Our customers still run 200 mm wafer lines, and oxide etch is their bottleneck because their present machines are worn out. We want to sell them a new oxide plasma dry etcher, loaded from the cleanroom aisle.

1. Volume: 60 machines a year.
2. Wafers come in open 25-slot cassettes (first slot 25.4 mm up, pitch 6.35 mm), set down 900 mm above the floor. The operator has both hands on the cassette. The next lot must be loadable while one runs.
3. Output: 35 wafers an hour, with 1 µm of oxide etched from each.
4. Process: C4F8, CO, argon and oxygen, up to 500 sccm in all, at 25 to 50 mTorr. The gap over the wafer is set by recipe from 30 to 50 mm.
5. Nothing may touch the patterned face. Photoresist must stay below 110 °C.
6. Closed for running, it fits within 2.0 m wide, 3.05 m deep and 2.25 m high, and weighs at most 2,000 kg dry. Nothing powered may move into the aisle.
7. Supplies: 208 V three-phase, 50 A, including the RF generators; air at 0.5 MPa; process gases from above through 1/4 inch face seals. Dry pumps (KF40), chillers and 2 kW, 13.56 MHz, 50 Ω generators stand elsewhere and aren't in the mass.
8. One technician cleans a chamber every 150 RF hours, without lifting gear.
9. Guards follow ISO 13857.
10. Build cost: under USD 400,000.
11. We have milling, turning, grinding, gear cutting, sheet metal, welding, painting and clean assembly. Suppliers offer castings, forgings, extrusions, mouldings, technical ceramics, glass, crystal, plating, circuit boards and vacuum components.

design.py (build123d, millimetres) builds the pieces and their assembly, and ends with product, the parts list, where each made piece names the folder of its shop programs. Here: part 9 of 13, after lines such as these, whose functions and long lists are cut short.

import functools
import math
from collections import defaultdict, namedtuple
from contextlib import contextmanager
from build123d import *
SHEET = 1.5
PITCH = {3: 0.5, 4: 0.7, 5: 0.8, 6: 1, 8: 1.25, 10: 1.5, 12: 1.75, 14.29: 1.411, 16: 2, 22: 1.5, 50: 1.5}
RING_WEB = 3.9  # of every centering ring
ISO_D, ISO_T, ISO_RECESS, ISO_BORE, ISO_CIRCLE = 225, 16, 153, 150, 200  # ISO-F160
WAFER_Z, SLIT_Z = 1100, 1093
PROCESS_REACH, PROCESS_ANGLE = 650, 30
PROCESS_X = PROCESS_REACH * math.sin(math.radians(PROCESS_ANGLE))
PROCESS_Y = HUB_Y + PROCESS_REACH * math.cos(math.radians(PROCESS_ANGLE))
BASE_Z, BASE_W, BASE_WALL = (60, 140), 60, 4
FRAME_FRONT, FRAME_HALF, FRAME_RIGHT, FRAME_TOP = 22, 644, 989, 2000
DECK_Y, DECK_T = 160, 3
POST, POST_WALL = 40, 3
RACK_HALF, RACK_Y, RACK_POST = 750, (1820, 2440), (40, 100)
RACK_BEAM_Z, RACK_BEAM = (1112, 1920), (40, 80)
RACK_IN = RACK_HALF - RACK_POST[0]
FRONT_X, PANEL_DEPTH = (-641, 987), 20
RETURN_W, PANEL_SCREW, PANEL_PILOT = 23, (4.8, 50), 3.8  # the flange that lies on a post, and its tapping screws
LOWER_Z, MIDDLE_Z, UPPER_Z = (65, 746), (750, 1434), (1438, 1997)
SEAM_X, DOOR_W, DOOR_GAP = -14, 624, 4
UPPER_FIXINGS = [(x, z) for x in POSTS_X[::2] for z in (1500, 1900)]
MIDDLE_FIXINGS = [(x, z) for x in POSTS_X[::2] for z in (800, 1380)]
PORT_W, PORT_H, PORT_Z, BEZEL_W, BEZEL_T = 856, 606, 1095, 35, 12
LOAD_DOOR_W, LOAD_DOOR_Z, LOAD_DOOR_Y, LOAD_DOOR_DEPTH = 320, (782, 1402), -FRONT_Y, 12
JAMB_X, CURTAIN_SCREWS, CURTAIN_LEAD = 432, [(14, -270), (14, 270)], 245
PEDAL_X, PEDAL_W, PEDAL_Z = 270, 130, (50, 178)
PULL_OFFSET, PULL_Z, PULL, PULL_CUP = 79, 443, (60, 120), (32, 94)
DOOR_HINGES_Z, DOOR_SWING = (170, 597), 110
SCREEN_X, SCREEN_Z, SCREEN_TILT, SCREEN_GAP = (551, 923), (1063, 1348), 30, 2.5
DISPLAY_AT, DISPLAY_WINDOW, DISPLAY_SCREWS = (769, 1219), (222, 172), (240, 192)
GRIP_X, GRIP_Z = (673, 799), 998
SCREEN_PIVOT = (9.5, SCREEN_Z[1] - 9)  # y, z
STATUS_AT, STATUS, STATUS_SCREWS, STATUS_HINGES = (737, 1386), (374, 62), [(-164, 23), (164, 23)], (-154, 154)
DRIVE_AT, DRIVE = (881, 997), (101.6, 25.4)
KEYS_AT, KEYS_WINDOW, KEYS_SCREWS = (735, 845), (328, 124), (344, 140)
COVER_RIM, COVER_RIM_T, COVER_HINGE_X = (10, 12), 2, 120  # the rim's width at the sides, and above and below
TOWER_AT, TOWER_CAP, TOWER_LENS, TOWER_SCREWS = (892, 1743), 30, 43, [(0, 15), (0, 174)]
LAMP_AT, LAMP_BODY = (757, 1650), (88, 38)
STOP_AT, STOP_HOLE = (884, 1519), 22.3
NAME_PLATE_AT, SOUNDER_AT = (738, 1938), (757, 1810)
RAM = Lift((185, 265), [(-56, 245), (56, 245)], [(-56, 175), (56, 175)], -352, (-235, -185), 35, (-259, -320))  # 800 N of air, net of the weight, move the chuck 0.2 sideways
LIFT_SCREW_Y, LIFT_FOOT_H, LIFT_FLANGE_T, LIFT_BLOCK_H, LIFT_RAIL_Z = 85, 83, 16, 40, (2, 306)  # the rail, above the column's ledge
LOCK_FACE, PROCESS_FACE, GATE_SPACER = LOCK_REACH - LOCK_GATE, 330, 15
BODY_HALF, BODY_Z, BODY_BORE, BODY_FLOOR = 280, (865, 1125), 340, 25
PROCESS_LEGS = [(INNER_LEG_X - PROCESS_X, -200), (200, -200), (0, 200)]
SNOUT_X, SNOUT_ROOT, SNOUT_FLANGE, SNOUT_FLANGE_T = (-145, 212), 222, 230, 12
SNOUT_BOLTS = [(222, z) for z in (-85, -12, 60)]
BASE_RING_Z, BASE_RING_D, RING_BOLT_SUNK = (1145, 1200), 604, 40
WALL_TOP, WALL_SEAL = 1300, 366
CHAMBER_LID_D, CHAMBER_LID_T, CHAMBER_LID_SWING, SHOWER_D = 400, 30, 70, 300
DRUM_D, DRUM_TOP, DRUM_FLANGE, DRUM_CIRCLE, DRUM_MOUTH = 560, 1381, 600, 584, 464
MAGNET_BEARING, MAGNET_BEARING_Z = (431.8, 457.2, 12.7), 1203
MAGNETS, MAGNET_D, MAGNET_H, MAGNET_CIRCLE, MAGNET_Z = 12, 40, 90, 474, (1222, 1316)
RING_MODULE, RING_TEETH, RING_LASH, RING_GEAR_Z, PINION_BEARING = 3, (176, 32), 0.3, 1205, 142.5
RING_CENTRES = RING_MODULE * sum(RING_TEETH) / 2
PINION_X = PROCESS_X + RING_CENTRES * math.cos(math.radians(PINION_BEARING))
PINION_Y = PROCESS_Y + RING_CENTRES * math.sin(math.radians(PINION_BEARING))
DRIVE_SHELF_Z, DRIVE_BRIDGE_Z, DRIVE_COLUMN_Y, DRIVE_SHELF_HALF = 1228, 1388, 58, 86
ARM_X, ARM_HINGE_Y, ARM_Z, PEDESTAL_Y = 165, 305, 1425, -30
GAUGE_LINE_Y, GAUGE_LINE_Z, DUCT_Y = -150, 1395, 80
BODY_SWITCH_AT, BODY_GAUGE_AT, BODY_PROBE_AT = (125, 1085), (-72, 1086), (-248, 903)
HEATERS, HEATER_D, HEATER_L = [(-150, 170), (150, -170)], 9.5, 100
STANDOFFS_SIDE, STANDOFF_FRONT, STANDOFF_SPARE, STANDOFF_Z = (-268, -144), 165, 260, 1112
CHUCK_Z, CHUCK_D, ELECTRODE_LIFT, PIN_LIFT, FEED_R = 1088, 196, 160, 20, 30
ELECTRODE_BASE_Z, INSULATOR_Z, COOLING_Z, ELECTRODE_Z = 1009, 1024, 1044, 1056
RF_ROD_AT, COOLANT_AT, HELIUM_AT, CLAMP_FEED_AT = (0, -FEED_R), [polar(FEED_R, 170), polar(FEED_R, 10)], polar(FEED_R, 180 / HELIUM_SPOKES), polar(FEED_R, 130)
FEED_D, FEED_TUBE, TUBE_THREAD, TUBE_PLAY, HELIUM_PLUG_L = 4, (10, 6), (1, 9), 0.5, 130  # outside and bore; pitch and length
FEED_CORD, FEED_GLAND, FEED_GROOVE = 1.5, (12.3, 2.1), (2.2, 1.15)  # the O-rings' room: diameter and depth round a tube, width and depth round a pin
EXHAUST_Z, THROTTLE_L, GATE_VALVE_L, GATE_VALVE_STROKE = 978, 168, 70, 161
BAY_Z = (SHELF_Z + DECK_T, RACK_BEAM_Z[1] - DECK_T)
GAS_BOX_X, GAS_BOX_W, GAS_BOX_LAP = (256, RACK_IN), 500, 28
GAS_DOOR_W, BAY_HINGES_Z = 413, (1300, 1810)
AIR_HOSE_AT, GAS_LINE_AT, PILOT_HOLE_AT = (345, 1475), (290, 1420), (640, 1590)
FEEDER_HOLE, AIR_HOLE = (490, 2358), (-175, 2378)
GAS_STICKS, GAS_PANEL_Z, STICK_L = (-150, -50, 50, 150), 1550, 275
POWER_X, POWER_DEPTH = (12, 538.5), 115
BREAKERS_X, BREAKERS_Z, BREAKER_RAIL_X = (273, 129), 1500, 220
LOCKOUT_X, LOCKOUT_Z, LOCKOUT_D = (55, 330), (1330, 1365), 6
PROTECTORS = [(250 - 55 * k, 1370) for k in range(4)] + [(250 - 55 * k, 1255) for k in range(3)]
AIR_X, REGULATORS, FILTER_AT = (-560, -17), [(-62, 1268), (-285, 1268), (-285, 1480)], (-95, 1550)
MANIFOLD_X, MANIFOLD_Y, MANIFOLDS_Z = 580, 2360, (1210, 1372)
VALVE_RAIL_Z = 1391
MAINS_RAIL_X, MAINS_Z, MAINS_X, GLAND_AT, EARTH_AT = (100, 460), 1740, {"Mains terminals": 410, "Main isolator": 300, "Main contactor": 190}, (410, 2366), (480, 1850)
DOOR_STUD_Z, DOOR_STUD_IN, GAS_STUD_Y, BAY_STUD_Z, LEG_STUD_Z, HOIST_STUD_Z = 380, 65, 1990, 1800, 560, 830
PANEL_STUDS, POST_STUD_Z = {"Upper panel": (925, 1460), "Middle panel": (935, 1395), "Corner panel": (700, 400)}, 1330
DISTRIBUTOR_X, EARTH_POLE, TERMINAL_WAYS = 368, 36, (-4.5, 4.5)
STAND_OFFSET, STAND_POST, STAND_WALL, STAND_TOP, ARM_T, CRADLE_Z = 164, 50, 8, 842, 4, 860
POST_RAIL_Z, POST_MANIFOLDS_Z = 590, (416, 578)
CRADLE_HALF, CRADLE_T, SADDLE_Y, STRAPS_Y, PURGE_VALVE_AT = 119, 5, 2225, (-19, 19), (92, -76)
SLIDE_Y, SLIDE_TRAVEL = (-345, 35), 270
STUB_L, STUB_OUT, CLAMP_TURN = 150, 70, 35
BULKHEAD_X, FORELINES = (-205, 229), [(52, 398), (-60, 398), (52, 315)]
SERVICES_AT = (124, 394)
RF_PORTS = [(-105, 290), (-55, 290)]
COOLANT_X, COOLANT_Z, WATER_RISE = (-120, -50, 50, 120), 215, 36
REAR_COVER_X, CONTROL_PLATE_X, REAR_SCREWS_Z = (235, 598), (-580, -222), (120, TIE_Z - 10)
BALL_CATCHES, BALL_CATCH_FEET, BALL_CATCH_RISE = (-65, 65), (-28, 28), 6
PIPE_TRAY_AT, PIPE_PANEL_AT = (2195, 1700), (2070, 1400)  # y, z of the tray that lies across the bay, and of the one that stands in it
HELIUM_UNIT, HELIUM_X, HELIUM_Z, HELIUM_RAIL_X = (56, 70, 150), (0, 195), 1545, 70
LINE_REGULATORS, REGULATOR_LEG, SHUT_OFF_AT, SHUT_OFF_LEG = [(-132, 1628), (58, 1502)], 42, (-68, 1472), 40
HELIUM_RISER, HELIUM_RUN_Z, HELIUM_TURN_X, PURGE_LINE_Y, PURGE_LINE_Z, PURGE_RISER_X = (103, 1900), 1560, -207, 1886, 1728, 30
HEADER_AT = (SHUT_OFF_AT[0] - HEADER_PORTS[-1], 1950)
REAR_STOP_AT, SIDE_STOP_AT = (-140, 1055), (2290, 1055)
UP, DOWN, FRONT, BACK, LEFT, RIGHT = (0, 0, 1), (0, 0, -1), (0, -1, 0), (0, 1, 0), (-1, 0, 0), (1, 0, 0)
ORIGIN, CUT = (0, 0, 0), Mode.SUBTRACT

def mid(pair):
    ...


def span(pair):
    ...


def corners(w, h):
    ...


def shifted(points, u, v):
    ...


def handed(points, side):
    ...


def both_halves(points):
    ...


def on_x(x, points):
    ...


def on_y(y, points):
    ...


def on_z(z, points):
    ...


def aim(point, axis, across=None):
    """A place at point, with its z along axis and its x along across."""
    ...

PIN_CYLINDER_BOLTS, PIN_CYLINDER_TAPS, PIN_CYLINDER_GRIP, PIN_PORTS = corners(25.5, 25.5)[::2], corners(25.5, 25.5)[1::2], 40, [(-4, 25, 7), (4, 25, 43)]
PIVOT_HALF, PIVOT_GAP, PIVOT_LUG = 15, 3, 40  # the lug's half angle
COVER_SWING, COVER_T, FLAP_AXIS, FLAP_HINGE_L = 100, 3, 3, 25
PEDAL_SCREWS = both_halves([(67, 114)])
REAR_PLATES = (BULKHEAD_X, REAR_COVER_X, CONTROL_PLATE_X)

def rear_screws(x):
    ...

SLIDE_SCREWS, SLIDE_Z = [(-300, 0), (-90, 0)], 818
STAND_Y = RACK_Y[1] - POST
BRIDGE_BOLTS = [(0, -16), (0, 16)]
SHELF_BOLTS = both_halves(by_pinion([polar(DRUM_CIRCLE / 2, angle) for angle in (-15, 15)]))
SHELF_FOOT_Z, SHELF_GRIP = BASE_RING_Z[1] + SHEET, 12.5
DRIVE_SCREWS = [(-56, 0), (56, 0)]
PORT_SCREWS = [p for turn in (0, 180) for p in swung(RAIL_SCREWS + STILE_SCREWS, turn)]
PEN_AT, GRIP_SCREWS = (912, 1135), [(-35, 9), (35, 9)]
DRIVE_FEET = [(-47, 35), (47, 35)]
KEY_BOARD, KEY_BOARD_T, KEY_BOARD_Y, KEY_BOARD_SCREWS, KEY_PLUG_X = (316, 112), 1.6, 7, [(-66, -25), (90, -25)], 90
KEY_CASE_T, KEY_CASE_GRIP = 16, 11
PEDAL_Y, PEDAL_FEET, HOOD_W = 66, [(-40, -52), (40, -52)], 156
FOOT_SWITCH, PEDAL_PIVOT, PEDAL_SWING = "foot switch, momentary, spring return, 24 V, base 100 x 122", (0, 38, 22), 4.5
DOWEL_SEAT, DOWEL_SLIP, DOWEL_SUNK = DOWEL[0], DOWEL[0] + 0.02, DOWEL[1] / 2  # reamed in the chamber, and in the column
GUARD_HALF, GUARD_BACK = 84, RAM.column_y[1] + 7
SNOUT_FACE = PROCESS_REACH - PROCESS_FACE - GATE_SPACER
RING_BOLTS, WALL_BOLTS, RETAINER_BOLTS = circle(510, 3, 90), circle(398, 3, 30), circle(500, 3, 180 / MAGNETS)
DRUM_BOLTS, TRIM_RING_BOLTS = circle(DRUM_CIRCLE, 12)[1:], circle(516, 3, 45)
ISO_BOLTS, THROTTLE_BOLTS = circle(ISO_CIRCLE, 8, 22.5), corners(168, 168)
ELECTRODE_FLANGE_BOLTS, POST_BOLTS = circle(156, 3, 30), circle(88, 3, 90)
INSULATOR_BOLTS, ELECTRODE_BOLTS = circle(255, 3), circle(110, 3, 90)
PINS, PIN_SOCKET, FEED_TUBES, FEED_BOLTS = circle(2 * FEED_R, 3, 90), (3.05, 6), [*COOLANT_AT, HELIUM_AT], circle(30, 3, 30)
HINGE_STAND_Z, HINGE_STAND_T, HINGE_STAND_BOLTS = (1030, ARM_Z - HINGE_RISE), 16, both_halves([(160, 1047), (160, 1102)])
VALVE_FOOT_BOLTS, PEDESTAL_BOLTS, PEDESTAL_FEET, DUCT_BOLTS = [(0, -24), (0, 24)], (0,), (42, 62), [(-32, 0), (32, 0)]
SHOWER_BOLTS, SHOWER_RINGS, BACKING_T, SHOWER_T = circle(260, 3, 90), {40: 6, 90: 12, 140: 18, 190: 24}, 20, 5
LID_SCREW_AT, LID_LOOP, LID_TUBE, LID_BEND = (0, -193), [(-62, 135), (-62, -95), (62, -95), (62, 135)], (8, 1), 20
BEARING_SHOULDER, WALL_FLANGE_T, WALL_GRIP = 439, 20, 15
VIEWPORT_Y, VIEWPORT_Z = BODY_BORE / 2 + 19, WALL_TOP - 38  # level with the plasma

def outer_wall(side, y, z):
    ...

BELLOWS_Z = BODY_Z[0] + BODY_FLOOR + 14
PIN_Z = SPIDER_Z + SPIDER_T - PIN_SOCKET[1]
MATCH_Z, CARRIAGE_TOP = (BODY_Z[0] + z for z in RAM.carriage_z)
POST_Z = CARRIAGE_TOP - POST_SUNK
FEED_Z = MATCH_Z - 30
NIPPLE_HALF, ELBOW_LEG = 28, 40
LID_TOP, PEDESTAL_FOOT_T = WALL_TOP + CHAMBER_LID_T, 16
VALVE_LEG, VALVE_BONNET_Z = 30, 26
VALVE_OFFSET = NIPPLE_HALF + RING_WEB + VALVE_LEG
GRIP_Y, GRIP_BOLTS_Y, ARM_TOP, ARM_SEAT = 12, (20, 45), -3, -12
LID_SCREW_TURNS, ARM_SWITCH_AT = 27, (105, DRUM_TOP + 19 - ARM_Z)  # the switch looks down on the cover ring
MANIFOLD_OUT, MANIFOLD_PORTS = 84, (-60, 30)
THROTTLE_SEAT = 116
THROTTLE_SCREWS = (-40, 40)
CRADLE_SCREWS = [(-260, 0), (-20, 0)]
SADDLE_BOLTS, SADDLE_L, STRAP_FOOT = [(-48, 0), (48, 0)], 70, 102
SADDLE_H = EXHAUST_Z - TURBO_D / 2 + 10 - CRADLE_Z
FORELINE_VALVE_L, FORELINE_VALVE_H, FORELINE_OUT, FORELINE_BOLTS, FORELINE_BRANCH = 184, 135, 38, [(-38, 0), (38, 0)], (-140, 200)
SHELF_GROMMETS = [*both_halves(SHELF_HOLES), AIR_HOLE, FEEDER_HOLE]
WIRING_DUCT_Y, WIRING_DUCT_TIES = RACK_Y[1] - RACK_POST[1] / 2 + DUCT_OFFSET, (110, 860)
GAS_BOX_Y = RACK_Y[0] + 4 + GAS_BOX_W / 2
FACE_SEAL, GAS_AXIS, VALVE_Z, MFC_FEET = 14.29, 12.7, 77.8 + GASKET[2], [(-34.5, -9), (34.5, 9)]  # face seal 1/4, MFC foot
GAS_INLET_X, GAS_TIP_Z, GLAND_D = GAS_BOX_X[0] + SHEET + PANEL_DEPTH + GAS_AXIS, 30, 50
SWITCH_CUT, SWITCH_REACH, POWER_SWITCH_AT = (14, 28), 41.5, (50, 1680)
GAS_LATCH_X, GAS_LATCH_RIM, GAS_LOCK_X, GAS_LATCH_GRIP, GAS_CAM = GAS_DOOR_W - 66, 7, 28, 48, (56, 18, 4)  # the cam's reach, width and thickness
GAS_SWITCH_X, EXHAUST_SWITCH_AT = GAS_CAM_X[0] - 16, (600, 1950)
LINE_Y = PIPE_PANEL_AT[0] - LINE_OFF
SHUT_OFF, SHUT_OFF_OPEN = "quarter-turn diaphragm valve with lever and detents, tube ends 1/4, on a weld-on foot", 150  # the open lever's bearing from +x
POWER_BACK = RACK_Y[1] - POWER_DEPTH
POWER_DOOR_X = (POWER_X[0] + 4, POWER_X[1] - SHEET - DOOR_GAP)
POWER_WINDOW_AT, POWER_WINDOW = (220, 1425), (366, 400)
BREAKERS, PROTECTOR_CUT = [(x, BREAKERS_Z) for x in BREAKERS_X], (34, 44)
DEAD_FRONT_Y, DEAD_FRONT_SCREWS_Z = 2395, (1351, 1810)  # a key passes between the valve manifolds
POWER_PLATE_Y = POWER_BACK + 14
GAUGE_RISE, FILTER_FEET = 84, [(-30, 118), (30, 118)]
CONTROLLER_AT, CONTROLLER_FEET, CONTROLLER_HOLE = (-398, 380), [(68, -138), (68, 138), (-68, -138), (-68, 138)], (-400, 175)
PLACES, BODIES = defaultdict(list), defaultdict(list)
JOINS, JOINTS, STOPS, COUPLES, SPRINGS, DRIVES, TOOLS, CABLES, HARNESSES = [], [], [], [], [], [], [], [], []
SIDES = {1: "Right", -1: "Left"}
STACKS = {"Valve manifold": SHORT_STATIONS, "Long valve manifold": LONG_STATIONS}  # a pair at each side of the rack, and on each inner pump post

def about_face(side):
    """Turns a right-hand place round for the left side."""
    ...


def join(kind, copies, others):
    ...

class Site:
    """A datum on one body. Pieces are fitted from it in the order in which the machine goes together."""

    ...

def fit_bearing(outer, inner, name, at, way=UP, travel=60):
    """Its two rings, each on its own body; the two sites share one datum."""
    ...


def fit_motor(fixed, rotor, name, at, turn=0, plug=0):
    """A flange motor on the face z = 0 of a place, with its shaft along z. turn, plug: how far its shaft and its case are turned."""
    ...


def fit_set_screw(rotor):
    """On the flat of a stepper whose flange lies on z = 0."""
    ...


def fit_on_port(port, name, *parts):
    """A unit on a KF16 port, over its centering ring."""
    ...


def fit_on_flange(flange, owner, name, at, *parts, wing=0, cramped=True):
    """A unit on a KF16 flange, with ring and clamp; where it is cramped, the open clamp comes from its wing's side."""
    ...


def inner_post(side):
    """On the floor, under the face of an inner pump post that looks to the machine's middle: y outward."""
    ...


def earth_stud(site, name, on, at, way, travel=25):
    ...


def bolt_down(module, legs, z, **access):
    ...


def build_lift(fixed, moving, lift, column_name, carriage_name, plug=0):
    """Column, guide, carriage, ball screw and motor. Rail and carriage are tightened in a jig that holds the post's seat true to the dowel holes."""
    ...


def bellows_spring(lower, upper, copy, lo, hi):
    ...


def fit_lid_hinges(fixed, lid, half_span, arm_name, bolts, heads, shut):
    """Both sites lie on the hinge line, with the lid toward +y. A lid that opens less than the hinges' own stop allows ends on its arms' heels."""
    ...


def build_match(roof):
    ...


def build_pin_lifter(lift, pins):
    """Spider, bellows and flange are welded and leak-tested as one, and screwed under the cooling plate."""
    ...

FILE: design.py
def build_electrode(chamber, side, body):
    name = SIDES[side].lower()
    fixed = chamber * Rot(0, 0, -90 * side)
    lift = fixed.joint(f"{name} electrode", "slide", (0, 0, CHUCK_Z), UP, ELECTRODE_LIFT)
    pins = lift.joint(f"{name} pins", "slide", (0, 0, CHUCK_Z), UP, PIN_LIFT)
    under, floor = (0, 0, BODY_Z[0]), (0, 0, BODY_Z[0] + BODY_FLOOR)
    with fixed.group(f"{name} electrode post", UP, 560):
        base = lift.put("Electrode base", (0, 0, ELECTRODE_BASE_Z))
        lift.put("Electrode post", (0, 0, POST_Z), DOWN, weld=base)
        bellows = fixed.put("Electrode bellows", (0, 0, BELLOWS_Z), DOWN, 400)
        fixed.put("Electrode flange", floor, DOWN, 300, weld=bellows)
        fixed.put("Flange seal", aim(floor, DOWN), DOWN, 300)
        sleeve = lift.put("Electrode sleeve", (0, 0, CARRIAGE_TOP), DOWN, 350)
    bellows_spring(fixed, lift, bellows, BELLOWS_Z, ELECTRODE_BASE_Z)
    fixed.screws(6, 25, on_z(BODY_Z[0] + 8, ELECTRODE_FLANGE_BOLTS), DOWN)
    fixed.put("Dowel", on_z(BODY_Z[0] - DOWEL_SUNK, RAM.dowels), DOWN, press=body)
    with fixed.group(f"{name} electrode drive", DOWN, 250):
        low, stop = build_lift(fixed * under, lift * under, RAM, "Electrode column", "Electrode carriage")
    join("rests", sleeve, low[0])
    lift.stops(low, [stop, body])
    fixed.put("Lift guard", (0, GUARD_BACK, BODY_Z[0]), BACK, GUARD_BACK)
    fixed.screws(10, 30, on_z(BODY_Z[0] - LIFT_FLANGE_T - SHEET, RAM.bolts), DOWN, singly=True, clear=400)
    lift.screws(5, 25, on_z(POST_Z - 14, POST_BOLTS), DOWN, clear=37)
    lift.put("Flange seal", (0, 0, INSULATOR_Z), travel=200)
    with fixed.group(f"{name} chuck", UP, 620):
        cooling = lift.put("Cooling plate", (0, 0, COOLING_Z))
        lift.put("RF rod", (*RF_ROD_AT, FEED_Z), DOWN, braze=cooling)
        electrode = lift.put("Lower electrode", (0, 0, ELECTRODE_Z), braze=cooling)
        with fixed.group(f"{name} chuck plate"):
            bed = lift.put("Chuck base", (0, 0, CHUCK_Z), glue=electrode)
            foil = lift.put("Chuck electrode", (0, 0, CHUCK_Z), glue=bed)
            chuck = lift.put("Chuck", (0, 0, CHUCK_Z), glue=[bed, foil])
        lift.put("Feed seal", on_z(COOLING_Z + FEED_GROOVE[1] - FEED_CORD / 2, PINS) + on_z(COOLING_Z + FEED_GLAND[1] / 2, FEED_TUBES), DOWN)
        spider = build_pin_lifter(lift, pins)
        lift.put("Feed tube", on_z(FEED_Z, COOLANT_AT), DOWN)
        with fixed.group(f"{name} helium tube", DOWN):
            tube = lift.put("Feed tube", (*HELIUM_AT, FEED_Z))
            lift.put("Helium plug", (*HELIUM_AT, ELECTRODE_Z - HELIUM_PLUG_L), travel=HELIUM_PLUG_L + 10, glue=tube)
        lift.put("Clamp feed", (*CLAMP_FEED_AT, FEED_Z), DOWN, glue=electrode)
        # The cylinder gets its tubes and its lead here, on the bench; they go down the post ahead of it, and out through the carriage.
        cylinder = [lift.put("Pin cylinder", (0, 0, POST_Z), DOWN, 160), pins.also("Pin cylinder rod", (0, 0, POST_Z))]
        lift.put("Flange seal", aim((0, 0, COOLING_Z), DOWN), DOWN, 480)
        insulator = lift.put("Insulator", (0, 0, INSULATOR_Z), DOWN, 480)
        lift.screws(5, 16, on_z(INSULATOR_Z + 11, ELECTRODE_BOLTS), DOWN)
    lift.screws(4, 20, on_z(COOLING_Z - 8, INSULATOR_BOLTS))
    lift.screws(6, 25, on_z(POST_Z - 11, PIN_CYLINDER_TAPS), DOWN, clear=37)
    pins.put("Lift pin", on_z(PIN_Z, PINS), travel=140, rests=spider)
    pins.stops(cylinder, cylinder)
    pins.drive(cylinder, 155, 215, 40)
    lift.put("Baffle", (0, 0, ELECTRODE_BASE_Z + 9), travel=200, rests=base)
    lift.put("Shield ring", (0, 0, COOLING_Z), travel=200, rests=insulator)
    lift.put("Focus ring", (0, 0, CHUCK_Z - 8), travel=200, rests=electrode)
    build_match(lift * (0, 0, MATCH_Z))
    TOOLS.append({"on": chuck, "at": fixed.point((0, 0, CHUCK_Z)), "payload_kg": 0.1})


def build_chamber_fittings(chamber, side):
    fit_on_port(chamber * aim((side * BODY_SWITCH_AT[0], -BODY_HALF, BODY_SWITCH_AT[1]), FRONT, RIGHT), "Chamber switch", "Chamber switch hood")
    chamber.put("Stand-off", aim((side * STANDOFF_FRONT, -BODY_HALF, STANDOFF_Z), FRONT), FRONT)
    chamber.put("Stand-off", [outer_wall(side, y, STANDOFF_Z) for y in STANDOFFS_SIDE], (side, 0, 0))
    chamber.put("Wall probe", outer_wall(side, *BODY_PROBE_AT), (side, 0, 0))
    port = chamber * outer_wall(side, *BODY_GAUGE_AT)
    valve = fit_on_port(port, "Gauge valve")
    lower, upper = (port * aim((-30, y, RING_WEB + MANIFOLD_OUT), LEFT, UP) for y in MANIFOLD_PORTS)
    fit_on_flange(lower, valve, "Manometer", Rot(0, 0, 90), "Manometer cap")
    fit_on_flange(upper, valve, "Pirani gauge", ORIGIN)

def build_chamber(base, side):
    chamber, name = base * (side * PROCESS_X, PROCESS_Y, 0), SIDES[side].lower()
    gate = chamber * Rot(0, 0, -side * PROCESS_ANGLE)
    with chamber.group(f"{name} chamber", (side, 0, 0), 1000):
        body = chamber.put(f"{SIDES[side]} chamber body", (0, 0, BODY_Z[0]))
        build_electrode(chamber, side, body)
        gate.put("Slit seal", aim((0, -SNOUT_FACE, SLIT_Z), FRONT, RIGHT), FRONT)
        gate.put("Gate spacer", Pos(0, -SNOUT_FACE - GATE_SPACER / 2, SLIT_Z) * about_face(side), FRONT)
        gate.screws(6, 25, on_y(SNOUT_FLANGE_T - SNOUT_FACE, shifted(handed(SNOUT_BOLTS, side), 0, SLIT_Z)), BACK, outward=200)
        gate.put("Wall seal", (0, 0, BASE_RING_Z[0]))
        gate.put("Base ring", (0, 0, BASE_RING_Z[0]))
        gate.screws(8, 30, on_z(BASE_RING_Z[1] - RING_BOLT_SUNK, RING_BOLTS), clear=RING_BOLT_SUNK)
        gate.put("Wall seal", (0, 0, BASE_RING_Z[1]))
        fit_bearing(chamber.joint(f"{name} magnet", "hinge", (0, 0, MAGNET_BEARING_Z), UP), chamber, "Magnet bearing", (0, 0, MAGNET_BEARING_Z))
        wall = gate.put("Upper wall", (0, 0, BASE_RING_Z[1]))
        gate.screws(6, 25, on_z(BASE_RING_Z[1] + WALL_GRIP, WALL_BOLTS), clear=86)
        gate.put("Endpoint window", aim((0, VIEWPORT_Y, VIEWPORT_Z), BACK, RIGHT), BACK)
        gate.put("Wall liner", (0, 0, WALL_TOP), travel=180, rests=wall)
        gate.put("Wall seal", (0, 0, WALL_TOP), rests=wall)
        build_chamber_fittings(chamber, side)
    bolt_down(chamber, PROCESS_LEGS, BODY_Z[0])
    for x, y in handed(HEATERS, side):
        chamber.put("Wall heater", (x, y, BODY_Z[0]), [(0, 0, -HEATER_L - 10), (0, -math.copysign(50, y), 0), (side * 700, 0, 0)])


def pinion_bearing(side):
    return 90 + side * (PINION_BEARING - 90)


def drum_place(side):
    """On a chamber's axis, with x toward its pinion."""
    return Pos(side * PROCESS_X, PROCESS_Y, 0) * Rot(0, 0, pinion_bearing(side))


def build_pinions(base):
    middle, pinions = base * (0, PINION_Y, 0), []
    middle.put("Pinion guard", (0, 0, BASE_RING_Z[1]), travel=220)
    with base.group("pinion case", UP, 220):
        shelf = middle.put("Drive shelf", (0, 0, SHELF_FOOT_Z))
        for side, hand in SIDES.items():
            axis = base * drum_place(side) * (RING_CENTRES, 0, 0)
            rotor = axis.joint(f"{hand.lower()} pinion", "hinge", (0, 0, RING_GEAR_Z), UP)
            seat, journal = fit_bearing(axis, rotor, "Bearing 6004", (0, 0, DRIVE_SHELF_Z))
            join("press", seat, shelf)
            shaft = rotor.put("Pinion shaft", (0, 0, RING_GEAR_Z), press=journal)
            pinions.append((rotor, rotor.put("Magnet pinion", (0, 0, RING_GEAR_Z), DOWN, press=shaft)))
            rotor.put("Pinion key", (9.4, 0, RING_GEAR_Z), DOWN, press=shaft)
    middle.screws(5, 25, on_z(SHELF_FOOT_Z + SHELF_GRIP, SHELF_BOLTS), clear=27)
    return pinions


def build_magnet(base, side, number, rotor, pinion):
    name, drum = SIDES[side].lower(), base * drum_place(side)
    ring = Site(drum.place, f"{name} magnet") * Rot(0, 0, 180 / RING_TEETH[0])
    with drum.group(f"{name} magnet", UP, 200):
        wheel = ring.put("Ring gear", (0, 0, RING_GEAR_Z), press=f"Magnet bearing outer-{number}")
        carrier = ring.put("Magnet carrier", (0, 0, MAGNET_Z[0]))
        ring.put("Magnet set", (0, 0, MAGNET_Z[1]), travel=100, glue=carrier)
        ring.screws(8, 110, on_z(MAGNET_Z[1] + 3, RETAINER_BOLTS))
    rotor.follows(ring, [pinion, wheel], ratio=-RING_TEETH[0] / RING_TEETH[1])
    drum.put("Magnet cover", (0, 0, BASE_RING_Z[1]), travel=220)
    drum.screws(5, 12, on_z(BASE_RING_Z[1] + 2, DRUM_BOLTS))
    drum.put("Cover ring", (0, 0, DRUM_TOP), travel=80)
    drum.buttons(4, 8, on_z(DRUM_TOP + 3, TRIM_RING_BOLTS))
    return ring, Site(base.place, rotor.body)


def build_magnet_motors(base, trains):
    bridge = base * (0, PINION_Y, DRIVE_BRIDGE_Z)
    with base.group("magnet motors"):
        bridge.put("Drive bridge")
        for side, (ring, rotor) in zip(SIDES, trains):
            motor = fit_motor(base, rotor, "Magnet motor", aim((side * PINION_X, PINION_Y, DRIVE_BRIDGE_Z + 12), DOWN, LEFT), 180 - pinion_bearing(side))
            ring.drive(motor, 125, 330, 120)  # 20 rpm
    bridge.screws(8, 30, on_z(12, shifted(BRIDGE_BOLTS, 0, DRIVE_COLUMN_Y)))


def build_chamber_lid(base, side, number):
    chamber, name = base * (side * PROCESS_X, PROCESS_Y, 0), f"{SIDES[side].lower()} lid"
    lid = chamber.joint(name, "hinge", (0, ARM_HINGE_Y, ARM_Z), LEFT, CHAMBER_LID_SWING, after={f"{name} screw": LID_SCREW_TURNS * 360})
    chamber.put("Hinge stand", (0, BODY_HALF, HINGE_STAND_Z[0]), [(0, 10, 0), (0, 0, 400)])
    chamber.screws(8, 30, on_y(BODY_HALF + HINGE_STAND_T, HINGE_STAND_BOLTS), BACK)
    top, line = lid * (0, 0, LID_TOP), lid * (0, GAUGE_LINE_Y, GAUGE_LINE_Z)
    with chamber.group(name, UP, 150):
        plate = lid.put("Chamber lid", (0, 0, WALL_TOP))
        top.put("Lid cooling tube", (0, 0, -LID_TUBE[0] / 2), glue=plate)
        with chamber.group(f"{name} electrode", DOWN):
            backing = lid.put("Backing plate", (0, 0, WALL_TOP - BACKING_T))
            lid.put("Showerhead", (0, 0, WALL_TOP - BACKING_T - SHOWER_T), DOWN, glue=backing)
            lid.put("Flange seal", (0, 0, WALL_TOP))
        top.screws(6, 40, on_z(0, SHOWER_BOLTS), head="Sealing")
        top.put("Gas inlet")
        top.put("Duct spigot", (0, DUCT_Y, 0))
        top.screws(5, 25, on_z(15, shifted(DUCT_BOLTS, 0, DUCT_Y)))
        top.put("Lid pedestal", [(hand * ARM_X, PEDESTAL_Y, 0) for hand in SIDES])
        top.screws(8, 30, on_z(PEDESTAL_FOOT_T, both_halves([(ARM_X, PEDESTAL_Y + y) for y in PEDESTAL_FEET])))
        valve = top.put("Air valve", Pos(0, GAUGE_LINE_Y, 0) * about_face(side))
        nipple = fit_on_flange(line * aim((side * (VALVE_LEG - VALVE_OFFSET), 0, 0), (side, 0, 0), UP), valve, "Gauge nipple", ORIGIN, wing=90 * side)
        elbow = fit_on_flange(line * aim((side * NIPPLE_HALF, 0, 0), (side, 0, 0), BACK), nipple, "Gauge elbow", aim((0, 0, ELBOW_LEG), BACK, UP), wing=180)
        fit_on_flange(line * aim((side * (NIPPLE_HALF + RING_WEB + ELBOW_LEG), ELBOW_LEG, 0), BACK, (side, 0, 0)), elbow, "Lid manometer", ORIGIN)
    hinge = Pos(0, ARM_HINGE_Y, ARM_Z) * Rot(0, 0, 180)
    fit_lid_hinges(chamber * hinge, lid * hinge, ARM_X, "Chamber lid arm", [ARM_HINGE_Y - PEDESTAL_Y - y for y in PEDESTAL_BOLTS], ARM_SEAT, [plate, f"Upper wall-{number}"])
    grip = lid * aim((side * ARM_X, GRIP_Y, ARM_Z + ARM_TOP + 12), BACK, UP)
    grip.put("Lid grip", way=RIGHT)
    grip.screws(6, 25, [(0, 0, y) for y in GRIP_BOLTS_Y], RIGHT, clear=13)
    (lid * hinge).put("Lid switch", aim((side * (ARM_X - 10), *ARM_SWITCH_AT), (0, -side, 0), UP), (-side, 0, 0), 20)
    # Opposite the hinges one screw draws the lid down on its O-ring, and keeps it shut when the chamber is vented
    lock = chamber.joint(f"{name} screw", "screw", (*LID_SCREW_AT, LID_TOP), UP, LID_SCREW_TURNS * 360, pitch=PITCH[5], comes_out=True)
    lock.screws(5, 50, [(*LID_SCREW_AT, LID_TOP)])


def build_exhaust(base, side):
    name = SIDES[side].lower()
    line = base * aim((side * PROCESS_X, PROCESS_Y + BODY_HALF, EXHAUST_Z), BACK, LEFT)
    middle = line * (0, 0, THROTTLE_L / 2)
    axis = middle * aim(ORIGIN, BACK, RIGHT)
    flap = axis.joint(f"{name} throttle", "hinge", ORIGIN, UP, 90)
    with line.group(f"{name} throttle"):
        body = middle.put("Throttle body")
        line.put("Flange seal", aim(ORIGIN, DOWN), DOWN)
        axis.put("Throttle seal", (0, 0, 22 - THROTTLE_SEAT), DOWN, press=body)
        flap.put("Throttle shaft", way=DOWN, travel=220)
        flap.put("Throttle disc", way=BACK, travel=100)
        flap.buttons(4, 8, [(0, 1.5, z) for z in THROTTLE_SCREWS], BACK)
        motor = fit_motor(axis, flap, "Stepper", (0, 0, -THROTTLE_SEAT))
        fit_set_screw(flap * (0, 0, -THROTTLE_SEAT))
    flap.drive(motor, 0.8, 1.2, 180)
    middle.screws(10, 30, on_z(ISO_T - THROTTLE_L / 2, THROTTLE_BOLTS), outward=150, clear=6)
    middle.put("Centering ring ISO160", (0, 0, THROTTLE_L / 2))
    housing = middle * (0, 0, THROTTLE_L / 2 + RING_WEB) * Rot(0, 0, 180)
    gate = housing.joint(f"{name} pump valve", "slide", (0, 0, GATE_VALVE_L / 2), BACK, GATE_VALVE_STROKE)
    valve = [housing.put("Pump valve", way=[(0, 0, 10), (side * 600, 0, 0)]), gate.also("Pump valve gate")]
    gate.stops(valve, valve)
    gate.drive(valve, 820, 1150, 100)
    middle.screws(10, 30, on_z(THROTTLE_L / 2 - ISO_T, ISO_BOLTS), DOWN, outward=150)
    housing.put("Centering ring ISO160", (0, 0, GATE_VALVE_L))

    stand = base * (side * PROCESS_X, STAND_Y, SLIDE_Z)
    drawer = stand.joint(f"{name} pump slide", "slide", ORIGIN, BACK, SLIDE_TRAVEL)
    slides = [Rot(0, 90 - 90 * hand, 0) * Pos(-CRADLE_HALF - 6, 0, 0) for hand in SIDES]
    for at in slides:
        slide = [(stand * at).put("Pump slide", way=RIGHT, travel=30), drawer.also("Pump slide runner", at)]
    drawer.entry()["holds_by"] = slide
    drawer.stops(slide, slide)
    flange = housing * (0, 0, GATE_VALVE_L + RING_WEB) * about_face(-side)
    inlet = Site(flange.place, drawer.body)
    rotor = inlet.joint(f"{name} turbo", "hinge", ORIGIN, UP)
    saddle = drawer * (0, SADDLE_Y - STAND_Y, CRADLE_Z - SLIDE_Z)
    with base.group(f"{name} pump", BACK, 480):
        drawer.put("Pump cradle", (0, 0, CRADLE_Z - SLIDE_Z))
        saddle.put("Pump saddle")
        saddle.screws(5, 16, on_z(-CRADLE_T, SADDLE_BOLTS), DOWN)
        drawer.put("Purge valve", (-side * PURGE_VALVE_AT[0], PURGE_VALVE_AT[1], CRADLE_Z - SLIDE_Z))
        pump = [inlet.put("Turbo pump", way=(0, side, 0), travel=100), rotor.also("Turbo rotor")]
        saddle.put("Pump strap", [(0, y, EXHAUST_Z - CRADLE_Z) for y in STRAPS_Y], travel=220)
        saddle.screws(5, 12, on_z(SADDLE_H + SHEET, both_halves([(STRAP_FOOT, y) for y in STRAPS_Y])))
    for at in slides:
        (drawer * at).screws(4, 10, on_x(6 + CRADLE_T, CRADLE_SCREWS), RIGHT)
    release_screws(flange, drawer, 10, 30, on_z(ISO_T, ISO_BOLTS), UP, 30 - ISO_T - RING_WEB, outward=150)  # the pump's hoses and leads are uncoupled too
    rotor.drive(pump, 0.08, 0.12, 294000)  # 49,000 rpm


@contextmanager
def hung_door(site, name, hand, heights, jamb, base):
    """A door about the z of this site, on two short hinges or one continuous one; it lies toward hand * x and opens toward -y. Its pieces are placed from base."""
    door, turn = site.joint(name, "hinge", ORIGIN, (0, 0, -hand), DOOR_SWING, holds_by="hand"), 90 - 90 * hand
    fixed, moving = ("Door hinge", "Door hinge flag") if len(heights) > 1 else ("Long hinge", "Long hinge leaf")
    with site.group(name, FRONT):
        yield Site(base.place, name)
        for at in (Pos(0, 0, z) * Rot(0, turn, 0) for z in heights):
            hinge = [site.put(fixed, at, FRONT, weld=jamb), door.also(moving, at, weld=BODIES[name][0])]
    door.stops(hinge, hinge)


@contextmanager
def hung_flap(site, name, places, kind, frame, base):
    """A flap on friction hinges about the z of this site; it lies toward +x and opens toward -y. Its pieces are placed from base."""
    flap = site.joint(name, "hinge", ORIGIN, DOWN, COVER_SWING)
    with site.group(name, FRONT):
        yield Site(base.place, name)
        for z in places:
            hinge = [site.put("Cover hinge", (0, 0, z), LEFT, **{kind: frame}), flap.also("Cover hinge leaf", (0, 0, z), glue=BODIES[name][0])]
    flap.entry()["holds_by"] = hinge
    flap.stops(hinge, hinge)


def release_screws(site, held, d, length, points, way, engaged, **access):
    """Screws that are taken out before the body that they hold can move."""
    angle = 360 * math.ceil(engaged / PITCH[d] + 1)
    for k, at in enumerate(points, 1):
        screw = site.joint(f"{held.body} screw {k}", "screw", at, way, angle, pitch=PITCH[d], comes_out=True)
        screw.screws(d, length, [at], way, **access)
        held.entry().setdefault("after", {})[screw.body] = angle


def fit_stop_button(panel, face, back, way=BACK):
    """Through a panel that lies between y = face and y = back."""
    panel.put("Stop button guard", aim((0, face, 0), FRONT, (1, 0, 1)), FRONT)
    panel.also("Stop button head", aim((0, face, 0), FRONT, RIGHT))
    panel.put("Stop button contacts", aim((0, back, 0), FRONT, RIGHT), way)


def build_gas_box(base, side, posts, deck):
    name, inner = f"{SIDES[side].lower()} gas", base * (side * GAS_BOX_X[0], GAS_BOX_Y, 0)
    panel = inner * aim((side * (SHEET + PANEL_DEPTH), 0, GAS_PANEL_Z), (side, 0, 0), UP)
    hose, line = (aim(p, FRONT) for p in on_y(GAS_BOX_Y - GAS_BOX_W / 2, handed([AIR_HOSE_AT, GAS_LINE_AT], side)))
    with base.group(f"{name} box", BACK, 700):
        box = inner.put(f"{SIDES[side]} gas box", Pos(0, 0, BAY_Z[0]) * Rot(0, 0, -90 * side), weld=deck + posts)
        base.put("Hose spigot", hose, FRONT, weld=box)
        with panel.group(f"{name} panel", UP, 480):
            panel.put("Gas panel", weld=box)
            panel.put("Flow controller", [(0, y, 0) for y in GAS_STICKS])
            panel.screws(4, 10, on_z(-2, [p for y in GAS_STICKS for p in shifted(MFC_FEET, 0, y)]), DOWN)
            panel.put("Gas valve", [(VALVE_Z, y, 0) for y in GAS_STICKS], RIGHT)
            panel.put("Gas manifold", (-VALVE_Z, 0, GAS_AXIS), LEFT)
    base.put("Grommet", line * Pos(0, 0, -SHEET) * Rot(180, 0, 0), [(0, 20, 0), (side * 250, 0, 0), (0, 200, 0), (side * 270, 0, 0)], snap=box)
    base.put("Exhaust switch", (side * EXHAUST_SWITCH_AT[0], EXHAUST_SWITCH_AT[1], BAY_Z[1]), [(0, 0, -20), (side * 200, 0, 0)])
    earth_stud(base, f"{SIDES[side]} rack post", posts[0], (side * RACK_IN, RACK_Y[0] + RACK_POST[1] / 2, BAY_STUD_Z), (-side, 0, 0))
    base.put("Gas door seal", Pos(side * (RACK_HALF - PANEL_DEPTH), mid(RACK_Y), mid(BAY_Z)) * about_face(side), (side, 0, 0), glue=posts)
    edge = RACK_Y[0] + RACK_POST[1]
    with hung_door(base * (side * (RACK_HALF + DOOR_GAP), edge + DOOR_GAP / 2, 0) * Rot(0, 0, 90 * side), f"{name} door", side, [mid(BAY_Z)], posts[0], base) as door:
        leaf = door * aim((side * RACK_HALF, edge + DOOR_GAP, mid(BAY_Z)), (0, 0, side), BACK)
        sheet = leaf.put("Gas box door")
        earth_stud(door, f"{SIDES[side]} gas door", sheet, (side * (RACK_HALF - SHEET), GAS_STUD_Y, BAY_STUD_Z), (-side, 0, 0))
    cup = leaf * (GAS_LATCH_X, 0, 0)
    latch = (cup * (GAS_LOCK_X, 0, 0)).joint(f"{name} latch", "hinge", ORIGIN, BACK, 90)
    unit = [cup.put("Gas latch", way=FRONT, travel=80, snap=sheet), latch.also("Gas latch cam")]
    cup.swing_in((PULL_CUP[1] / 2 + GAS_LATCH_RIM, 0, 0), UP, 45)
    latch.entry()["holds_by"] = unit
    latch.stops(unit, unit)
    door.entry()["after"] = {latch.body: 90}
    return box


def build_power_box(base):
    plate = base * (0, POWER_PLATE_Y, 0)
    with base.group("power box", BACK, 150):
        case = base.put("Power case", (0, POWER_BACK, BAY_Z[0]), weld=["Rack shelf-1", "Rack roof-1"])
        sheet = plate.put("Power plate", (0, 0, BAY_Z[0]), BACK, 130, weld=case)
        upper, lower = plate.put("DIN rail", [aim(p, LEFT, UP) for p in on_y(0, [(mid(MAINS_RAIL_X), MAINS_Z), (BREAKER_RAIL_X, BREAKERS_Z)])], BACK, 130, weld=sheet)
        earth_stud(plate, "main", sheet, on_y(0, [EARTH_AT])[0], BACK, 130)
        plate.put("Circuit protector", on_y(0, PROTECTORS), BACK, 130, snap=sheet)
        plate.put("RF breaker", on_y(0, BREAKERS), BACK, 130, snap=lower)
        for name, x in MAINS_X.items():
            plate.put(name, aim((x, 0, MAINS_Z), LEFT, UP), BACK, 130, snap=upper)
        plate.put("Mains terminals", aim((DISTRIBUTOR_X, 0, BREAKERS_Z), LEFT, UP), BACK, 130, snap=lower)
    base.put("Grommet", (*FEEDER_HOLE, BAY_Z[0]), travel=12, snap="Rack shelf-1")
    base.put("Mains gland", (*GLAND_AT, RACK_BEAM_Z[1]), travel=120, weld="Rack roof-1")


def shut_power_box(base):
    """Dead front and door go on when the case is wired."""
    case = "Power case-1"
    with base.group("dead front", BACK):
        cover = base.put("Dead front", (0, DEAD_FRONT_Y, BAY_Z[0]), BACK)
        base.put("Lock-out rail", (LOCKOUT_X[0], DEAD_FRONT_Y + 2 + LOCKOUT_D / 2, LOCKOUT_Z[0]), BACK, weld=cover)
    base.put("Power door switch", aim(on_y(DEAD_FRONT_Y + 2, [POWER_SWITCH_AT])[0], BACK, RIGHT), BACK, snap=cover)
    for x, way in zip(POWER_X, (LEFT, RIGHT)):
        base.buttons(4, 8, [(x, DEAD_FRONT_Y + 11, z) for z in DEAD_FRONT_SCREWS_Z], way)
    with hung_door(base * (POWER_DOOR_X[1] + DOOR_GAP / 2, RACK_Y[1] + DOOR_GAP, 0) * Rot(0, 0, 180), "power door", 1, BAY_HINGES_Z, case, base) as door:
        leaf = door * (0, RACK_Y[1], 0) * Rot(0, 0, 180)
        sheet = leaf.put("Power door", (0, 0, BAY_Z[0]))
        earth_stud(door, "power door", sheet, (EARTH_AT[0], RACK_Y[1] - SHEET, BAY_STUD_Z), FRONT)
        leaf.put("Power window", (-POWER_WINDOW_AT[0], SHEET, POWER_WINDOW_AT[1]), BACK, glue=sheet)


def build_pipework(base, boxes):
    """Helium and nitrogen, in the bay between the gas boxes. The trays come from the rear; the lines come from the front and are pushed up through the roof."""
    depth, under_beam = 800, [(0, 0, -93), (0, -155, 0), (0, 0, 200), (0, -135, 0), (0, 0, 400)]
    with base.group("nitrogen header", BACK, depth):
        shelf = base.put("Pipe tray", Pos(0, *PIPE_TRAY_AT) * Rot(90, 0, 0), weld=boxes)
        base.put("Nitrogen header", (*HEADER_AT, PIPE_TRAY_AT[1]), DOWN, weld=shelf)
    with base.group("pipe panel", BACK, depth):
        panel = base.put("Pipe tray", (0, *PIPE_PANEL_AT), weld=boxes)
        rail = base.put("DIN rail", aim((HELIUM_RAIL_X, PIPE_PANEL_AT[0], HELIUM_Z), RIGHT, UP), FRONT, weld=panel)
        helium, nitrogen = on_y(LINE_Y, LINE_REGULATORS)
        regulator = base.put("Line regulator", helium, FRONT, weld=panel)
        base.put("Line regulator", Pos(*nitrogen) * Rot(0, 90, 0), FRONT, weld=panel)
        stem = base * aim(on_y(LINE_Y, [SHUT_OFF_AT])[0], FRONT, RIGHT)
        lever = stem.joint("nitrogen valve", "hinge", ORIGIN, UP, 90)
        valve = [stem.put("Shut-off valve", weld=panel), lever.also("Shut-off lever", Rot(0, 0, SHUT_OFF_OPEN))]
        base.put("Helium controller", [(x, PIPE_PANEL_AT[0], HELIUM_Z) for x in HELIUM_X], FRONT, snap=rail)
    lever.entry()["holds_by"] = valve
    lever.stops(valve, valve)
    base.put("Helium line", (*HELIUM_RISER, HELIUM_RUN_Z), under_beam, weld=regulator)
    for side, box in zip(SIDES, boxes):
        base.put("Purge line", Pos(side * PURGE_RISER_X, PURGE_LINE_Y, PURGE_LINE_Z) * about_face(side), [(-side * 8, 0, 0), *under_beam], weld=box)


def fit_foreline(flange, owner):
    """Ring, clamp and the stub to which the line from a dry pump is welded."""
    flange.put("Centering ring KF40", travel=20)
    stub = flange.put("Foreline stub", aim((0, 0, RING_WEB), DOWN))
    for turn in (0, 180):
        (flange * (0, 0, RING_WEB / 2) * Rot(0, 0, turn)).put("Foreline clamp", way=[(0, 14, 0), (0, 0, 180)], clamp=[owner, stub])

def build_rack(base):
    deck, rear = ["Rack shelf-1", "Rack roof-1"], base * (0, RACK_Y[1], 0)
    boxes = [build_gas_box(base, side, [f"Rack post-{n}", f"Rack post-{n + 1}"], deck) for side, n in zip(SIDES, (1, 3))]
    base.put("Gas bulkhead", [(side * GAS_INLET_X, GAS_BOX_Y, RACK_BEAM_Z[1]) for side in SIDES], travel=120, weld=deck[1])
    build_pipework(base, boxes)
    for side, box in zip(SIDES, boxes):
        plate = base * (side * MANIFOLD_X, MANIFOLD_Y, 0)
        with plate.group(f"{SIDES[side].lower()} manifold plate", BACK, 100):
            sheet = plate.put("Manifold plate", Pos(0, 0, BAY_Z[0]) * about_face(side), weld=deck)
            base.put("Lid switch", aim((side * GAS_SWITCH_X, MANIFOLD_Y - 1, mid(BAY_Z)), (0, 0, side), (-side, 0, 0)), FRONT, 20)  # it sees the cam of the shut and locked gas door
        rail = plate.put("DIN rail", (0, 1, VALVE_RAIL_Z), BACK, 100, weld=sheet)
        for name, z in zip(STACKS, MANIFOLDS_Z):
            plate.put(name, (0, 1, z), BACK, 100, snap=rail)
        base.put("Grommet", aim((side * PILOT_HOLE_AT[0], GAS_BOX_Y + GAS_BOX_W / 2, PILOT_HOLE_AT[1]), BACK), BACK, 130, snap=box)
    build_power_box(base)
    base.put("Wiring duct", (RACK_IN, WIRING_DUCT_Y, BASE_Z[1]), BACK, 100, glue="Rack post-2")
    shut_power_box(base)
    with base.group("air panel", BACK, 100):
        rear.put("Air panel", Pos(0, 0, BAY_Z[0]) * Rot(0, 0, 180), weld=deck)
        rear.put("Regulator", on_y(-SHEET, REGULATORS), FRONT)
        rear.put("Regulator knob", [aim(p, BACK) for p in on_y(0, REGULATORS)], BACK)
        rear.put("Air filter", on_y(-SHEET, [FILTER_AT]), FRONT)
        rear.buttons(4, 8, on_y(0, shifted(FILTER_FEET, *FILTER_AT)), BACK)
    base.put("Grommet", on_z(BAY_Z[0], SHELF_GROMMETS[:-1]), travel=20, snap=deck[0])
    catches = rear * (0, 0, RACK_BEAM_Z[0] + RACK_BEAM[1] / 2 + BALL_CATCH_RISE)
    catches.put("Ball catch", [(x, 0, 0) for x in BALL_CATCHES], BACK)
    for place, beam in ((Pos(REAR_STOP_AT[0], RACK_Y[1] - 4, REAR_STOP_AT[1]) * Rot(0, 0, 180), "Rack beam-3"), (Pos(RACK_HALF - 4, *SIDE_STOP_AT) * Rot(0, 0, 90), "Rack side beam-1")):
        (base * place).put("Stop bracket", way=FRONT, weld=beam)
        fit_stop_button(base * place, 0, 2, [(0, 30, 0), (0, 0, -100), (0, -200, 0)])
    bulkhead = rear.put("Bulkhead", (0, 0, BASE_Z[1]), BACK)
    rear.put("Rear cover", (REAR_COVER_X[0], 0, BASE_Z[1]), BACK)
    plate = rear.put("Controller plate", (CONTROL_PLATE_X[0], 0, BASE_Z[1]), BACK)
    rear.buttons(5, 8, on_y(2, [p for x in REAR_PLATES for p in rear_screws(x)]), BACK)
    rear.put("Grommet", aim(on_y(2, [CONTROLLER_HOLE])[0], BACK), BACK, snap=plate)
    faces = on_y(FORELINE_OUT, FORELINES[:2]) + on_y(STUB_OUT, FORELINES[2:])
    stub = rear.put("Foreline stub", aim(faces[2], BACK), BACK, 100, weld=[bulkhead, "Roughing pipe-1"])
    for at in on_y(0, FORELINES[:2]):
        rear.put("Foreline valve", at, [(0, -FORELINE_OUT - POST - 5, 0), (0, 0, 160), (0, 420, 0)])
        (rear * at).buttons(5, 8, on_y(2, FORELINE_BOLTS), BACK)
    for number, side in enumerate(SIDES, 1):
        for name, z in zip(STACKS, POST_MANIFOLDS_Z):
            (base * inner_post(side)).put(name, (0, 0, z), [(0, 8.5, 0), (0, 0, 110), (side * 120, 0, 0)], snap=f"DIN rail-{number}")
    rear.put("Coolant coupling", aim((0, 2, COOLANT_Z), BACK, RIGHT), BACK, 150, weld=bulkhead)
    rear.put("Service coupling", on_y(2, [SERVICES_AT]), BACK, 150, weld=bulkhead)
    rear.put("RF inlet", [aim(p, BACK) for p in on_y(2, RF_PORTS[::-1])], BACK, 150, press=bulkhead)
    rear.put("Pressure controller", on_y(2, [CONTROLLER_AT]), BACK, 150)
    for owner, at in zip(("Foreline valve-1", "Foreline valve-2", stub), faces):
        fit_foreline(rear * aim(at, BACK, LEFT) * Rot(0, 0, CLAMP_TURN), owner)


@contextmanager
def front_panel(base, name, at, fixings):
    """The panel is fitted out aside, and then screwed to the posts from behind."""
    with base.group(name.lower(), FRONT, 200):
        panel = base.put(name, at)
        earth_stud(base, name, panel, on_y(SHEET, [PANEL_STUDS[name]])[0], BACK)
        yield panel
    for at in on_y(FRAME_FRONT + POST, fixings):
        base.put("Tapping screw", aim(at, BACK), BACK, PANEL_SCREW[1] + 4)


def on_front(site, at):
    return site * (at[0], 0, at[1])


def build_upper_panel(base):
    with front_panel(base, "Upper panel", (0, 0, UPPER_Z[0]), UPPER_FIXINGS) as panel:
        tower, lamp, stop = (on_front(base, at) for at in (TOWER_AT, LAMP_AT, STOP_AT))
        tower.put("Tower body", way=FRONT)
        for k, colour in enumerate(("Green", "Amber", "Red")):
            tower.also(f"{colour} lens", (0, 0, TOWER_CAP + k * TOWER_LENS))
        tower.buttons(4, 8, on_y(SHEET, TOWER_SCREWS), BACK)
        lamp.put("Warning lamp", way=FRONT, snap=panel)
        lamp.also("Warning lens")
        stop.put("Stop legend", way=FRONT, glue=panel)
        fit_stop_button(stop, -1, SHEET)
        on_front(base, NAME_PLATE_AT).put("Name plate", way=FRONT, glue=panel)
        on_front(base, SOUNDER_AT).put("Alarm sounder", (0, SHEET, 0), BACK, glue=panel)


def build_load_port(base, panel):
    port, reveal = base * (0, 0, PORT_Z), base * (0, 0, mid(LOAD_DOOR_Z))
    halves = [Rot(0, 0, 0), Rot(0, 180, 0)]
    lower = reveal.put("Port reveal", halves[0], BACK, weld=panel)
    upper = reveal.put("Port reveal", halves[1], BACK, weld=[panel, lower])
    reveal.put("Centre post", (0, LOAD_DOOR_Y, 0), BACK, weld=[lower, upper])
    for jamb in (half * Pos(JAMB_X, 0, 0) for half in halves):
        (reveal * jamb).put("Light curtain", way=[(-30, 0, 0), (0, 80, 0)])
        (reveal * jamb).buttons(4, 8, on_x(SHEET, CURTAIN_SCREWS), RIGHT)
    port.put("Bezel rail", halves, FRONT)
    port.put("Bezel stile", halves, FRONT)
    port.buttons(4, 8, on_y(SHEET, PORT_SCREWS), BACK)


def build_screen(base, panel):
    line = base * aim((mid(SCREEN_X), *SCREEN_PIVOT), RIGHT, DOWN)
    tilt, screen = line.joint("screen", "hinge", ORIGIN, DOWN, SCREEN_TILT), Site(base.place, "screen")
    with base.group("screen", FRONT, 200):
        display, grip, pen = on_front(screen, DISPLAY_AT), screen * (mid(GRIP_X), 0, SCREEN_Z[0]), on_front(screen, PEN_AT)
        sheet = screen.put("Screen panel", (SCREEN_X[0], 0, SCREEN_Z[0]))
        screen.put("Screen stay", (SCREEN_X[0] + SHEET, *SCREEN_PIVOT), BACK, weld=sheet)
        grip.put("Screen grip", way=DOWN)
        grip.buttons(3, 8, on_z(SHEET, GRIP_SCREWS))
        display.put("Screen bezel", way=FRONT)
        display.put("Touch screen", (0, SHEET, 0), BACK)
        holder = pen.put("Pen holder", way=FRONT, glue=sheet)
        pen.put("Stylus", (0, -10, 4), travel=240, rests=holder)
    for side in SIDES:
        at = Pos(0, 0, side * (span(SCREEN_X) / 2 + PIVOT_GAP + PIVOT_HALF))
        pivot = [line.put("Screen hinge", at, BACK, weld=panel), tilt.also("Screen hinge leaf", at * Rot(90 - 90 * side, 0, 0), weld=sheet)]
    tilt.entry()["holds_by"] = pivot
    tilt.stops(pivot, pivot)


def build_status_flap(base, panel):
    status, face = on_front(base, STATUS_AT), -COVER_T - 1
    status.put("Status display", (0, SHEET, 0), BACK, glue=panel)
    with hung_flap(status * aim((0, face - FLAP_AXIS, -1 - STATUS[1] / 2), LEFT, UP), "status flap", STATUS_HINGES, "weld", panel, base) as flap:
        on_front(flap, STATUS_AT).put("Status window", (0, face, 0))
    release_screws(status, flap, 4, 8, on_y(face, STATUS_SCREWS), FRONT, 8 - COVER_T, head="Button")


def build_keys(base):
    keys = on_front(base, KEYS_AT)
    frame = keys.put("Key bezel", way=FRONT)
    plate = keys.put("Key plate", (0, SHEET, 0), BACK)
    back = keys * (0, SHEET + 2, 0)
    for name in ("Green key mat", "Amber key mat", "Lamp guide"):
        back.put(name, way=BACK, glue=plate)
    with back.group("key board", BACK):
        back.put("Key board case")
        back.put("Key board", aim((0, KEY_BOARD_Y + KEY_BOARD_T, 0), FRONT, RIGHT), FRONT)
        back.buttons(3, 8, on_y(KEY_BOARD_Y, KEY_BOARD_SCREWS), FRONT)
    back.screws(4, 20, on_y(KEY_CASE_GRIP, corners(*KEYS_SCREWS)), BACK)
    line = keys * aim((0, -BEZEL_T - FLAP_AXIS, 1 - KEYS_WINDOW[1] / 2), LEFT, UP)
    pairs = [side * COVER_HINGE_X + hand * (FLAP_HINGE_L + 1) / 2 for side in SIDES for hand in SIDES]
    with hung_flap(line, "key cover", pairs, "glue", frame, base) as cover:
        face = on_front(cover, KEYS_AT) * (0, -BEZEL_T, 0)
        face.put("Key cover rim", way=FRONT, glue=face.put("Key cover"))


def build_middle_panel(base):
    with front_panel(base, "Middle panel", (0, 0, MIDDLE_Z[0]), MIDDLE_FIXINGS) as panel:
        build_load_port(base, panel)
        base.put("Grip recess", Pos(mid(GRIP_X), SHEET + PANEL_DEPTH, GRIP_Z) * Rot(0, 0, 180), BACK, weld=panel)
        drive = on_front(base, DRIVE_AT)
        drive.put("Drive bracket", (0, 0, -DRIVE[1] / 2), BACK, weld=panel)
        build_screen(base, panel)
        build_status_flap(base, panel)
        drive.put("Drive bezel", way=FRONT)
        drive.buttons(3, 8, on_y(SHEET, DRIVE_SCREWS), BACK)
        drive.put("Disk drive", way=BACK, travel=130)
        drive.buttons(3, 5, on_z(-DRIVE[1] / 2 - SHEET, DRIVE_FEET), DOWN)
        build_keys(base)


def build_pedal(base, side):
    tray_site = base * (side * PEDAL_X, 0, 0)
    with tray_site.group(f"{SIDES[side].lower()} pedal box", FRONT, 200):
        sheet = tray_site.put(f"{SIDES[side]} pedal tray", (0, 0, PEDAL_Z[0]))
        tray_site.put("Pedal hood", (0, 0, PEDAL_Z[0] + 3), weld=sheet)
    tray_site.screws(5, 12, on_y(DECK_Y - 3, PEDAL_SCREWS), FRONT)
    foot = tray_site * (0, PEDAL_Y, PEDAL_Z[0] + 3)
    pedal = foot.joint(f"{SIDES[side].lower()} pedal", "hinge", PEDAL_PIVOT, RIGHT, PEDAL_SWING)
    switch = [foot.put("Foot switch", way=FRONT, travel=200), pedal.also("Pedal")]
    pedal.entry()["holds_by"] = switch
    pedal.stops(switch, switch)
    foot.buttons(4, 8, on_z(3, PEDAL_FEET))
